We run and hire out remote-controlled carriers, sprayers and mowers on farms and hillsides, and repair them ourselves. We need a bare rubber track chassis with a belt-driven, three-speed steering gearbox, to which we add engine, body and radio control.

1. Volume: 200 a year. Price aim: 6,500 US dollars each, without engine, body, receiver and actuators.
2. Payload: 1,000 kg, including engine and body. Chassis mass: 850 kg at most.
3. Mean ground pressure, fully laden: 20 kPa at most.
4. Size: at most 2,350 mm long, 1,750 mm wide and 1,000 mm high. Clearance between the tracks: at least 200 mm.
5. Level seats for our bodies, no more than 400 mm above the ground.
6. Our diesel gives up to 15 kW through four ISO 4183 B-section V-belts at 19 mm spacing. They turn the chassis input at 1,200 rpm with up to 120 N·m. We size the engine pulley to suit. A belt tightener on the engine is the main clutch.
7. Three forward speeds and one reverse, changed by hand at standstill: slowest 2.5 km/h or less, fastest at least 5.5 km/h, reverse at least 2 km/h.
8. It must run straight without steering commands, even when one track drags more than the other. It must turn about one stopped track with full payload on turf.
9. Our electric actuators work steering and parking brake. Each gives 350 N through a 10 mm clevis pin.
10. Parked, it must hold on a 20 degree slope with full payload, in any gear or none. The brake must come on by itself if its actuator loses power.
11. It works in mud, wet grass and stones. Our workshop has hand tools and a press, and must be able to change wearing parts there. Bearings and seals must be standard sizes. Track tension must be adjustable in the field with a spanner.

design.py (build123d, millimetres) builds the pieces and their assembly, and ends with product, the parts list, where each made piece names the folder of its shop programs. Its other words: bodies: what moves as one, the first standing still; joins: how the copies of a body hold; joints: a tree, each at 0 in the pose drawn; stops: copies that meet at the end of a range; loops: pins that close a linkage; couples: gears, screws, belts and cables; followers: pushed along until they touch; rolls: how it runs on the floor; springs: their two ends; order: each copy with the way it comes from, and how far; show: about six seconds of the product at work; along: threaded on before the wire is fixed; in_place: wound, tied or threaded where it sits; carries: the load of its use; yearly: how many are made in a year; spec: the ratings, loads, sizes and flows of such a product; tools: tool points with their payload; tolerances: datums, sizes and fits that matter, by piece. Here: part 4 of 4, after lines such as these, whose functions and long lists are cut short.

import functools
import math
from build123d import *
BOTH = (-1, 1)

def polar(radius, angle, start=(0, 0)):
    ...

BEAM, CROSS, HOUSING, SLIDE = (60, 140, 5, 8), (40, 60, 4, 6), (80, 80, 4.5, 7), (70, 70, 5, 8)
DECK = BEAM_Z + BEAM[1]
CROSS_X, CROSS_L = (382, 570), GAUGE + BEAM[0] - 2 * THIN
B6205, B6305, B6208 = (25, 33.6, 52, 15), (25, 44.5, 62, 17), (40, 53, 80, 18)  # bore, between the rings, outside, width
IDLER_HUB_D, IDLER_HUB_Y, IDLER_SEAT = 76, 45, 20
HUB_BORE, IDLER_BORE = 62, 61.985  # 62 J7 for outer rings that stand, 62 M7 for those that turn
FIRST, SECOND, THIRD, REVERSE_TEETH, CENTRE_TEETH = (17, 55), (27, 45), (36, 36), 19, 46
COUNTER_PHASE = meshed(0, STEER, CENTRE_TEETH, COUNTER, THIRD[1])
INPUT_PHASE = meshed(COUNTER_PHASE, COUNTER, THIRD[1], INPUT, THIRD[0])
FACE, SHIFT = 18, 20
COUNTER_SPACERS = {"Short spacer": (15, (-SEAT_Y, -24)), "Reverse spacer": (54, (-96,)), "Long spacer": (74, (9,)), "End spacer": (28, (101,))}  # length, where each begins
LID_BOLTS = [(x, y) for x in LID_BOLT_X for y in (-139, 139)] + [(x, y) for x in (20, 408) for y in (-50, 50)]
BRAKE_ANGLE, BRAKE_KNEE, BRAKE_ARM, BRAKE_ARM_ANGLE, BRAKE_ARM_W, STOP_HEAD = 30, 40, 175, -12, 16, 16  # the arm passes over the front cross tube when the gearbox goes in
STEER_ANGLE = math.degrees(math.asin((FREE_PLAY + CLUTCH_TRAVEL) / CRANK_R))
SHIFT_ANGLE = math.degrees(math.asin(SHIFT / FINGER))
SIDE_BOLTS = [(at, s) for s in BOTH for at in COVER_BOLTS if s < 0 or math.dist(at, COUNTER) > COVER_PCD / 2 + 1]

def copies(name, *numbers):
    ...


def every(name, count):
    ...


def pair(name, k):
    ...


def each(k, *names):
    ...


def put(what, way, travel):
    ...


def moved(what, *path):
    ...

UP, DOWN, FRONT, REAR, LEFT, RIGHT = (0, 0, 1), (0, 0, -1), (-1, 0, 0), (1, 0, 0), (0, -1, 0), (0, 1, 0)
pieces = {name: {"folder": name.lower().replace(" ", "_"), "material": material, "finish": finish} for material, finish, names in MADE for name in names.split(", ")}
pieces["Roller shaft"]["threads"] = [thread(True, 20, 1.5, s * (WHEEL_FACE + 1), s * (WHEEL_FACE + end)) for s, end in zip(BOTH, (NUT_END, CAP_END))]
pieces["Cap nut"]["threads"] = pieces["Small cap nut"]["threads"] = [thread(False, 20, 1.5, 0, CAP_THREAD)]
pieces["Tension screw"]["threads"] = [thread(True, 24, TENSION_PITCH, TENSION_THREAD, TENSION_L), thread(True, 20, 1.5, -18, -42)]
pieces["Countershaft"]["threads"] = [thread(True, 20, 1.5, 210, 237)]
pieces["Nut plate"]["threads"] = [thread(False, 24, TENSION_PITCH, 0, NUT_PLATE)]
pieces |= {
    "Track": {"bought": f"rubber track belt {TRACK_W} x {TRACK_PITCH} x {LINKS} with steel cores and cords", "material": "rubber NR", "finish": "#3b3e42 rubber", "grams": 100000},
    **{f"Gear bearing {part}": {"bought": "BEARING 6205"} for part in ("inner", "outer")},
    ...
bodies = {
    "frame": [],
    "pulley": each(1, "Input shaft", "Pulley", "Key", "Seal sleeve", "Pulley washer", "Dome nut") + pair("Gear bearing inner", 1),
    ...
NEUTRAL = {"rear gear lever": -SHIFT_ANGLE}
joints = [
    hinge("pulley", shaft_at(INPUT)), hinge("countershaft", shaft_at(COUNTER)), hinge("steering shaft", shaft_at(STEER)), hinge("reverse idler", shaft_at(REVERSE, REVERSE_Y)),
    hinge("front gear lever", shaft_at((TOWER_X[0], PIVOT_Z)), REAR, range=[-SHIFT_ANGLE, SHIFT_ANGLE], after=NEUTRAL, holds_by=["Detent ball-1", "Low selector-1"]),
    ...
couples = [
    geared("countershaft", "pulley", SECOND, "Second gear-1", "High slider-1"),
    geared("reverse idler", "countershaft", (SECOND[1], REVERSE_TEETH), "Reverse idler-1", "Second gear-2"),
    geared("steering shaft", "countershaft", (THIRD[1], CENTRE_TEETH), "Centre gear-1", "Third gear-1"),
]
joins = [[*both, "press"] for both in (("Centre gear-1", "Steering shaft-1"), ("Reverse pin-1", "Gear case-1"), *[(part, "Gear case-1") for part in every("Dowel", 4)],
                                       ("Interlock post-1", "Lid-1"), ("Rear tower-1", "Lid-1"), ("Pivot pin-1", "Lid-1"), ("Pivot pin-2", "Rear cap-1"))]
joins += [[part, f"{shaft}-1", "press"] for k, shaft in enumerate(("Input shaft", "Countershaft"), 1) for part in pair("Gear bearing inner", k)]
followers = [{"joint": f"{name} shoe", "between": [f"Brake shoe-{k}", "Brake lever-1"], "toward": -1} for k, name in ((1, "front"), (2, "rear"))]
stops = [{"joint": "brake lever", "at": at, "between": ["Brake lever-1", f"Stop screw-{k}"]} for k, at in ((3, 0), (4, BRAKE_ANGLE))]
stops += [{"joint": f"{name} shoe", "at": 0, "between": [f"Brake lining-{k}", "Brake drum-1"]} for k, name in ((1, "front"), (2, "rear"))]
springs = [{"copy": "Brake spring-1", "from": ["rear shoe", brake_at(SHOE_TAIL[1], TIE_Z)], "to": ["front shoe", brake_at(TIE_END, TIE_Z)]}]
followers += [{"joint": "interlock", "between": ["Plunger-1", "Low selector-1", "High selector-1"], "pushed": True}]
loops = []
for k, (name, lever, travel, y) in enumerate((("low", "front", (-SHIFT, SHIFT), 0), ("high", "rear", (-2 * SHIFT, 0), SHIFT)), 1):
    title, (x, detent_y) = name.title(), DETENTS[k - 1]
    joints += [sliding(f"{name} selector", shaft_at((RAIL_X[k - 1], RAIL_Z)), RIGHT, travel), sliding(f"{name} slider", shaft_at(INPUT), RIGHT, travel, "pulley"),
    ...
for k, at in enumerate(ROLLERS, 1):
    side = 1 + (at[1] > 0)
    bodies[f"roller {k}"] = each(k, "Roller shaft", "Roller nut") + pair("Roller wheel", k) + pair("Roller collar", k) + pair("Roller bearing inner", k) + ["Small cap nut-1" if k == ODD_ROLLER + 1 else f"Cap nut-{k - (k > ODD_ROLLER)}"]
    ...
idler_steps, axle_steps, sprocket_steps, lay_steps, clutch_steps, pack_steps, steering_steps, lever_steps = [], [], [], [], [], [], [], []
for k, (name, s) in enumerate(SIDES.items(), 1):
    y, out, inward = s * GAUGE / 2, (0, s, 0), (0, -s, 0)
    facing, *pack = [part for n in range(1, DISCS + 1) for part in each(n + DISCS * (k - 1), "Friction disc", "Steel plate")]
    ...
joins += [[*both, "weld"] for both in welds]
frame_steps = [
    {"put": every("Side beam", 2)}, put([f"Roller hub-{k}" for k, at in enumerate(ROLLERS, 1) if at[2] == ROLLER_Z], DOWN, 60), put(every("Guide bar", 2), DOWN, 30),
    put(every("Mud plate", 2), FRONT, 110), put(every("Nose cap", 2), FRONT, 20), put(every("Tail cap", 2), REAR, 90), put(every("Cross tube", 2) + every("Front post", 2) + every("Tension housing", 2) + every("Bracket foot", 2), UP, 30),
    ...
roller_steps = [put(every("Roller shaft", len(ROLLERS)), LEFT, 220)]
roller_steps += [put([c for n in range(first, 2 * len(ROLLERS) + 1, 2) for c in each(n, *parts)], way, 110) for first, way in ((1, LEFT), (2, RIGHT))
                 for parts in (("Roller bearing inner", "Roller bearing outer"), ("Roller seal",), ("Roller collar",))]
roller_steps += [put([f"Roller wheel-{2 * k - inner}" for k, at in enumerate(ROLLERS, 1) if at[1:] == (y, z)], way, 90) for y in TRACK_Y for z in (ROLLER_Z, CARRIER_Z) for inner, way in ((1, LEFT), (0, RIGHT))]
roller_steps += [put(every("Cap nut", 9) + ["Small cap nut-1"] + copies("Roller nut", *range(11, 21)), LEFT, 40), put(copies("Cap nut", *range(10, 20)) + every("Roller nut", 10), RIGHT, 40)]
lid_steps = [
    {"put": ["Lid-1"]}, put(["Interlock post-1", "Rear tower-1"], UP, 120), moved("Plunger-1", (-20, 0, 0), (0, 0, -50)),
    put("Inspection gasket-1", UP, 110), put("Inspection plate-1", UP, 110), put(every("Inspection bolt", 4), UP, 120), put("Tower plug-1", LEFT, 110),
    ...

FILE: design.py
brake_steps = [
    put("Seal sleeve-2", RIGHT, 110), put("Brake plate-1", RIGHT, 100), put(every("Brake screw", 3) + copies("Stop screw", 3, 4), RIGHT, 110),
    moved("Drum key-1", (polar(10, COUNTER_PHASE)[0], 0, polar(10, COUNTER_PHASE)[1]), (0, 80, 0)), *[put(part, RIGHT, 80) for part in each(1, "Brake drum", "Drum washer", "Drum nut", "Brake lever")],
    *[{"group": f"shoe {k}", "steps": [{"put": [f"Brake shoe-{k}"]}, put(f"Brake lining-{k}", way, 60)]} for k, way in ((1, REAR), (2, FRONT))],
    put("@shoe 1", RIGHT, 80), put("@shoe 2", RIGHT, 80), put(every("Shoulder screw", 3), RIGHT, 90),
    put("Tie nut-1", RIGHT, 80), put("Tie bolt-1", FRONT, 510), *[put(part, REAR, 170) for part in each(1, "Brake spring", "Tie washer", "Adjusting nut")],
    put(every("Brake post", 2), RIGHT, 90), put("Brake cover-1", RIGHT, 110), put(every("Post bolt", 2), RIGHT, 100),
]
# Gears and spacers are lowered on a cradle and their shaft is threaded through; a sleeve through the right bore backs the centre gear while its shaft is pressed in.
gearbox_steps = [
    {"put": ["Gear case-1"]}, put(pair("Dowel", 1), FRONT, 160), put(pair("Dowel", 2), UP, 20), put("Axle spacer-1", LEFT, 250), *axle_steps,
    put(every("Pan gasket", 2), DOWN, 30), put(every("Pan", 2), DOWN, 130), put(every("Pan bolt", 8), DOWN, 60),
    *[put(copies(part, *numbers), way, 130) for numbers, way in (((1, 2), DOWN), ((3,), FRONT), ((4,), RIGHT)) for part in ("Plug ring", "Oil plug")],
    put("Lay spacer-1", RIGHT, 200), *lay_steps, put("Layshaft-1", LEFT, 310),
    put("Cover gasket-1", LEFT, 20), put("Cover gasket-2", RIGHT, 20), put("Layshaft cover-1", LEFT, 40), put("Layshaft cover-2", RIGHT, 40),
    put("Centre gear-1", UP, 210), put("Steering shaft-1", LEFT, 310),
    {"group": "reverse", "steps": [{"put": ["Reverse idler-1"]}, put("Needle cage-1", LEFT, 30)]}, put("@reverse", UP, 140), put(every("Thrust washer", 2), UP, 140),
    put("Reverse pin-1", LEFT, 80), put("E-clip-1", UP, 120),
    moved("Third gear-1", (20, 0, 5), (0, 0, 160)), moved("Second gear-2", (-12, 0, 1), (0, 0, 180)), put(["First gear-1", "Second gear-1"], UP, 190),
    put(each(1, *COUNTER_SPACERS) + ["Short spacer-2"], UP, 120), put("Countershaft-1", RIGHT, 320), *clutch_steps,
    put("Low slider-1", UP, 90), moved("High slider-1", (0, -SHIFT, 0), (0, 0, 120)), put("Input shaft-1", LEFT, 310),
    *[put([c for n in range(first, 5, 2) for c in each(n, "Gear bearing inner", "Gear bearing outer")], way, 160) for first, way in ((1, LEFT), (2, RIGHT))],
    put(copies("Cover gasket", 3, 5) + ["Lock gasket-1"], LEFT, 140), put(copies("Cover gasket", 4, 6) + ["Lock gasket-2"], RIGHT, 100),
    *[{"group": f"sealed cover {k}", "steps": [{"put": [f"Input cover-{k}"]}, put(f"Input seal-{k}", way, 30)]} for k, way in ((1, RIGHT), (2, LEFT))],
    put("@sealed cover 1", LEFT, 140), put("@sealed cover 2", RIGHT, 110), put("Bearing cover-1", LEFT, 90), put("Bearing cover-2", RIGHT, 90), *pack_steps,
    *[put([f"Cover bolt-{k}" for k, (_, side) in enumerate(SIDE_BOLTS, 1) if side == s], (0, s, 0), 40) for s in BOTH],
    {"group": "steering cover", "steps": [{"put": ["Steering cover-1"]}, *steering_steps]},
    put("Front gasket-1", FRONT, 60), moved("@steering cover", (-7, 0, 0), (0, 0, 7), (-3, 0, 0), (0, 0, 13), (-200, 0, 0)),
    put(every("Front bolt", 4), FRONT, 40), *lever_steps,
    {"group": "lid", "steps": lid_steps}, put("Lid gasket-1", UP, 40), put("@lid", UP, 100), put(every("Lid bolt", len(LID_BOLTS)) + ["Breather-1"], UP, 40),
    put("Seal sleeve-1", LEFT, 140), put("Key-1", (polar(1, INPUT_PHASE)[0], 0, polar(1, INPUT_PHASE)[1]), 90), put("Pulley-1", LEFT, 120), put("Pulley washer-1", LEFT, 40), put("Dome nut-1", LEFT, 40),
    *brake_steps, *sprocket_steps,
]
PULLEY_TURN = 360 * SECOND[1] / SECOND[0] * CENTRE_TEETH / THIRD[1]  # for one turn of the steering shaft

product = {
    "name": "Rubber track chassis with steering gearbox",
    "yearly": 200,
    "pieces": pieces, "bodies": bodies, "joins": joins, "joints": joints, "couples": couples, "followers": followers, "loops": loops, "springs": springs, "stops": stops,
    # Sold bare: the buyer's engine turns the pulley and the buyer's actuators work the levers, so there are no drives, cables or boards.
    "tools": [{"on": "Cross tube-2", "at": [CROSS_X[1], 0, DECK + CROSS[1]], "payload_kg": 1000}],
    "rolls": {"along": list(FRONT), "wheels": [[f"roller {k}", f"Roller wheel-{2 * k}"] for k in (4, 14)], "driven_by": "roller 4"},
    "carries": [{"on": ["Cross tube-1", "Cross tube-2", "Rear cross tube-1"], "newtons": 9810}],
    "tolerances": {"Idler": {"features": [{"at": [IDLER_BORE / 2, 0, s * (IDLER_SEAT + B6305[3] / 2)], "size": "JS7"} for s in BOTH]}},
    "order": [
        *frame_steps, *roller_steps, *idler_steps, {"group": "gearbox", "steps": gearbox_steps}, put("@gearbox", FRONT, 500), put("Stay shim-1", RIGHT, 220), put(every("Stay bolt", 4), REAR, 40),
        put(copies("Clamp shell", 3, 4), FRONT, 180), put(every("Clamp bolt", 8), FRONT, 50), *[put(pair("Clamp nut", k), REAR, 30) for k in (1, 2, 3, 4)],
        {"put": every("Track", 2), "in_place": "wound"},  # endless belts, levered over the sprockets and the drawn-in idlers
    ],
    "show": [
        {"move": NEUTRAL, "seconds": 0.3}, {"move": {"front gear lever": SHIFT_ANGLE}, "seconds": 0.3}, {"move": {"front gear lever": 0}, "seconds": 0.3}, {"move": {"rear gear lever": 0}, "seconds": 0.3},
        {"move": {"brake lever": BRAKE_ANGLE}, "seconds": 0.3}, {"move": {"pulley": -10 * PULLEY_TURN}, "seconds": 2.4, "steady": True},
        {"move": {"left steering": STEER_ANGLE}, "seconds": 0.3}, {"move": {"left steering": 0, "right steering": STEER_ANGLE}, "seconds": 0.4}, {"move": {"right steering": 0}, "seconds": 0.3},
        {"move": {"pulley": -15 * PULLEY_TURN}, "seconds": 1.2, "steady": True}, {"move": {"brake lever": 0}, "seconds": 0.3},
    ],
    "spec": {"grams": 665000, "size": [2070, 1550, 870],
             "loads": [{"joint": "pulley", "newton_metres": 120}, {"joint": "left steering", "newtons": 350}]},
}
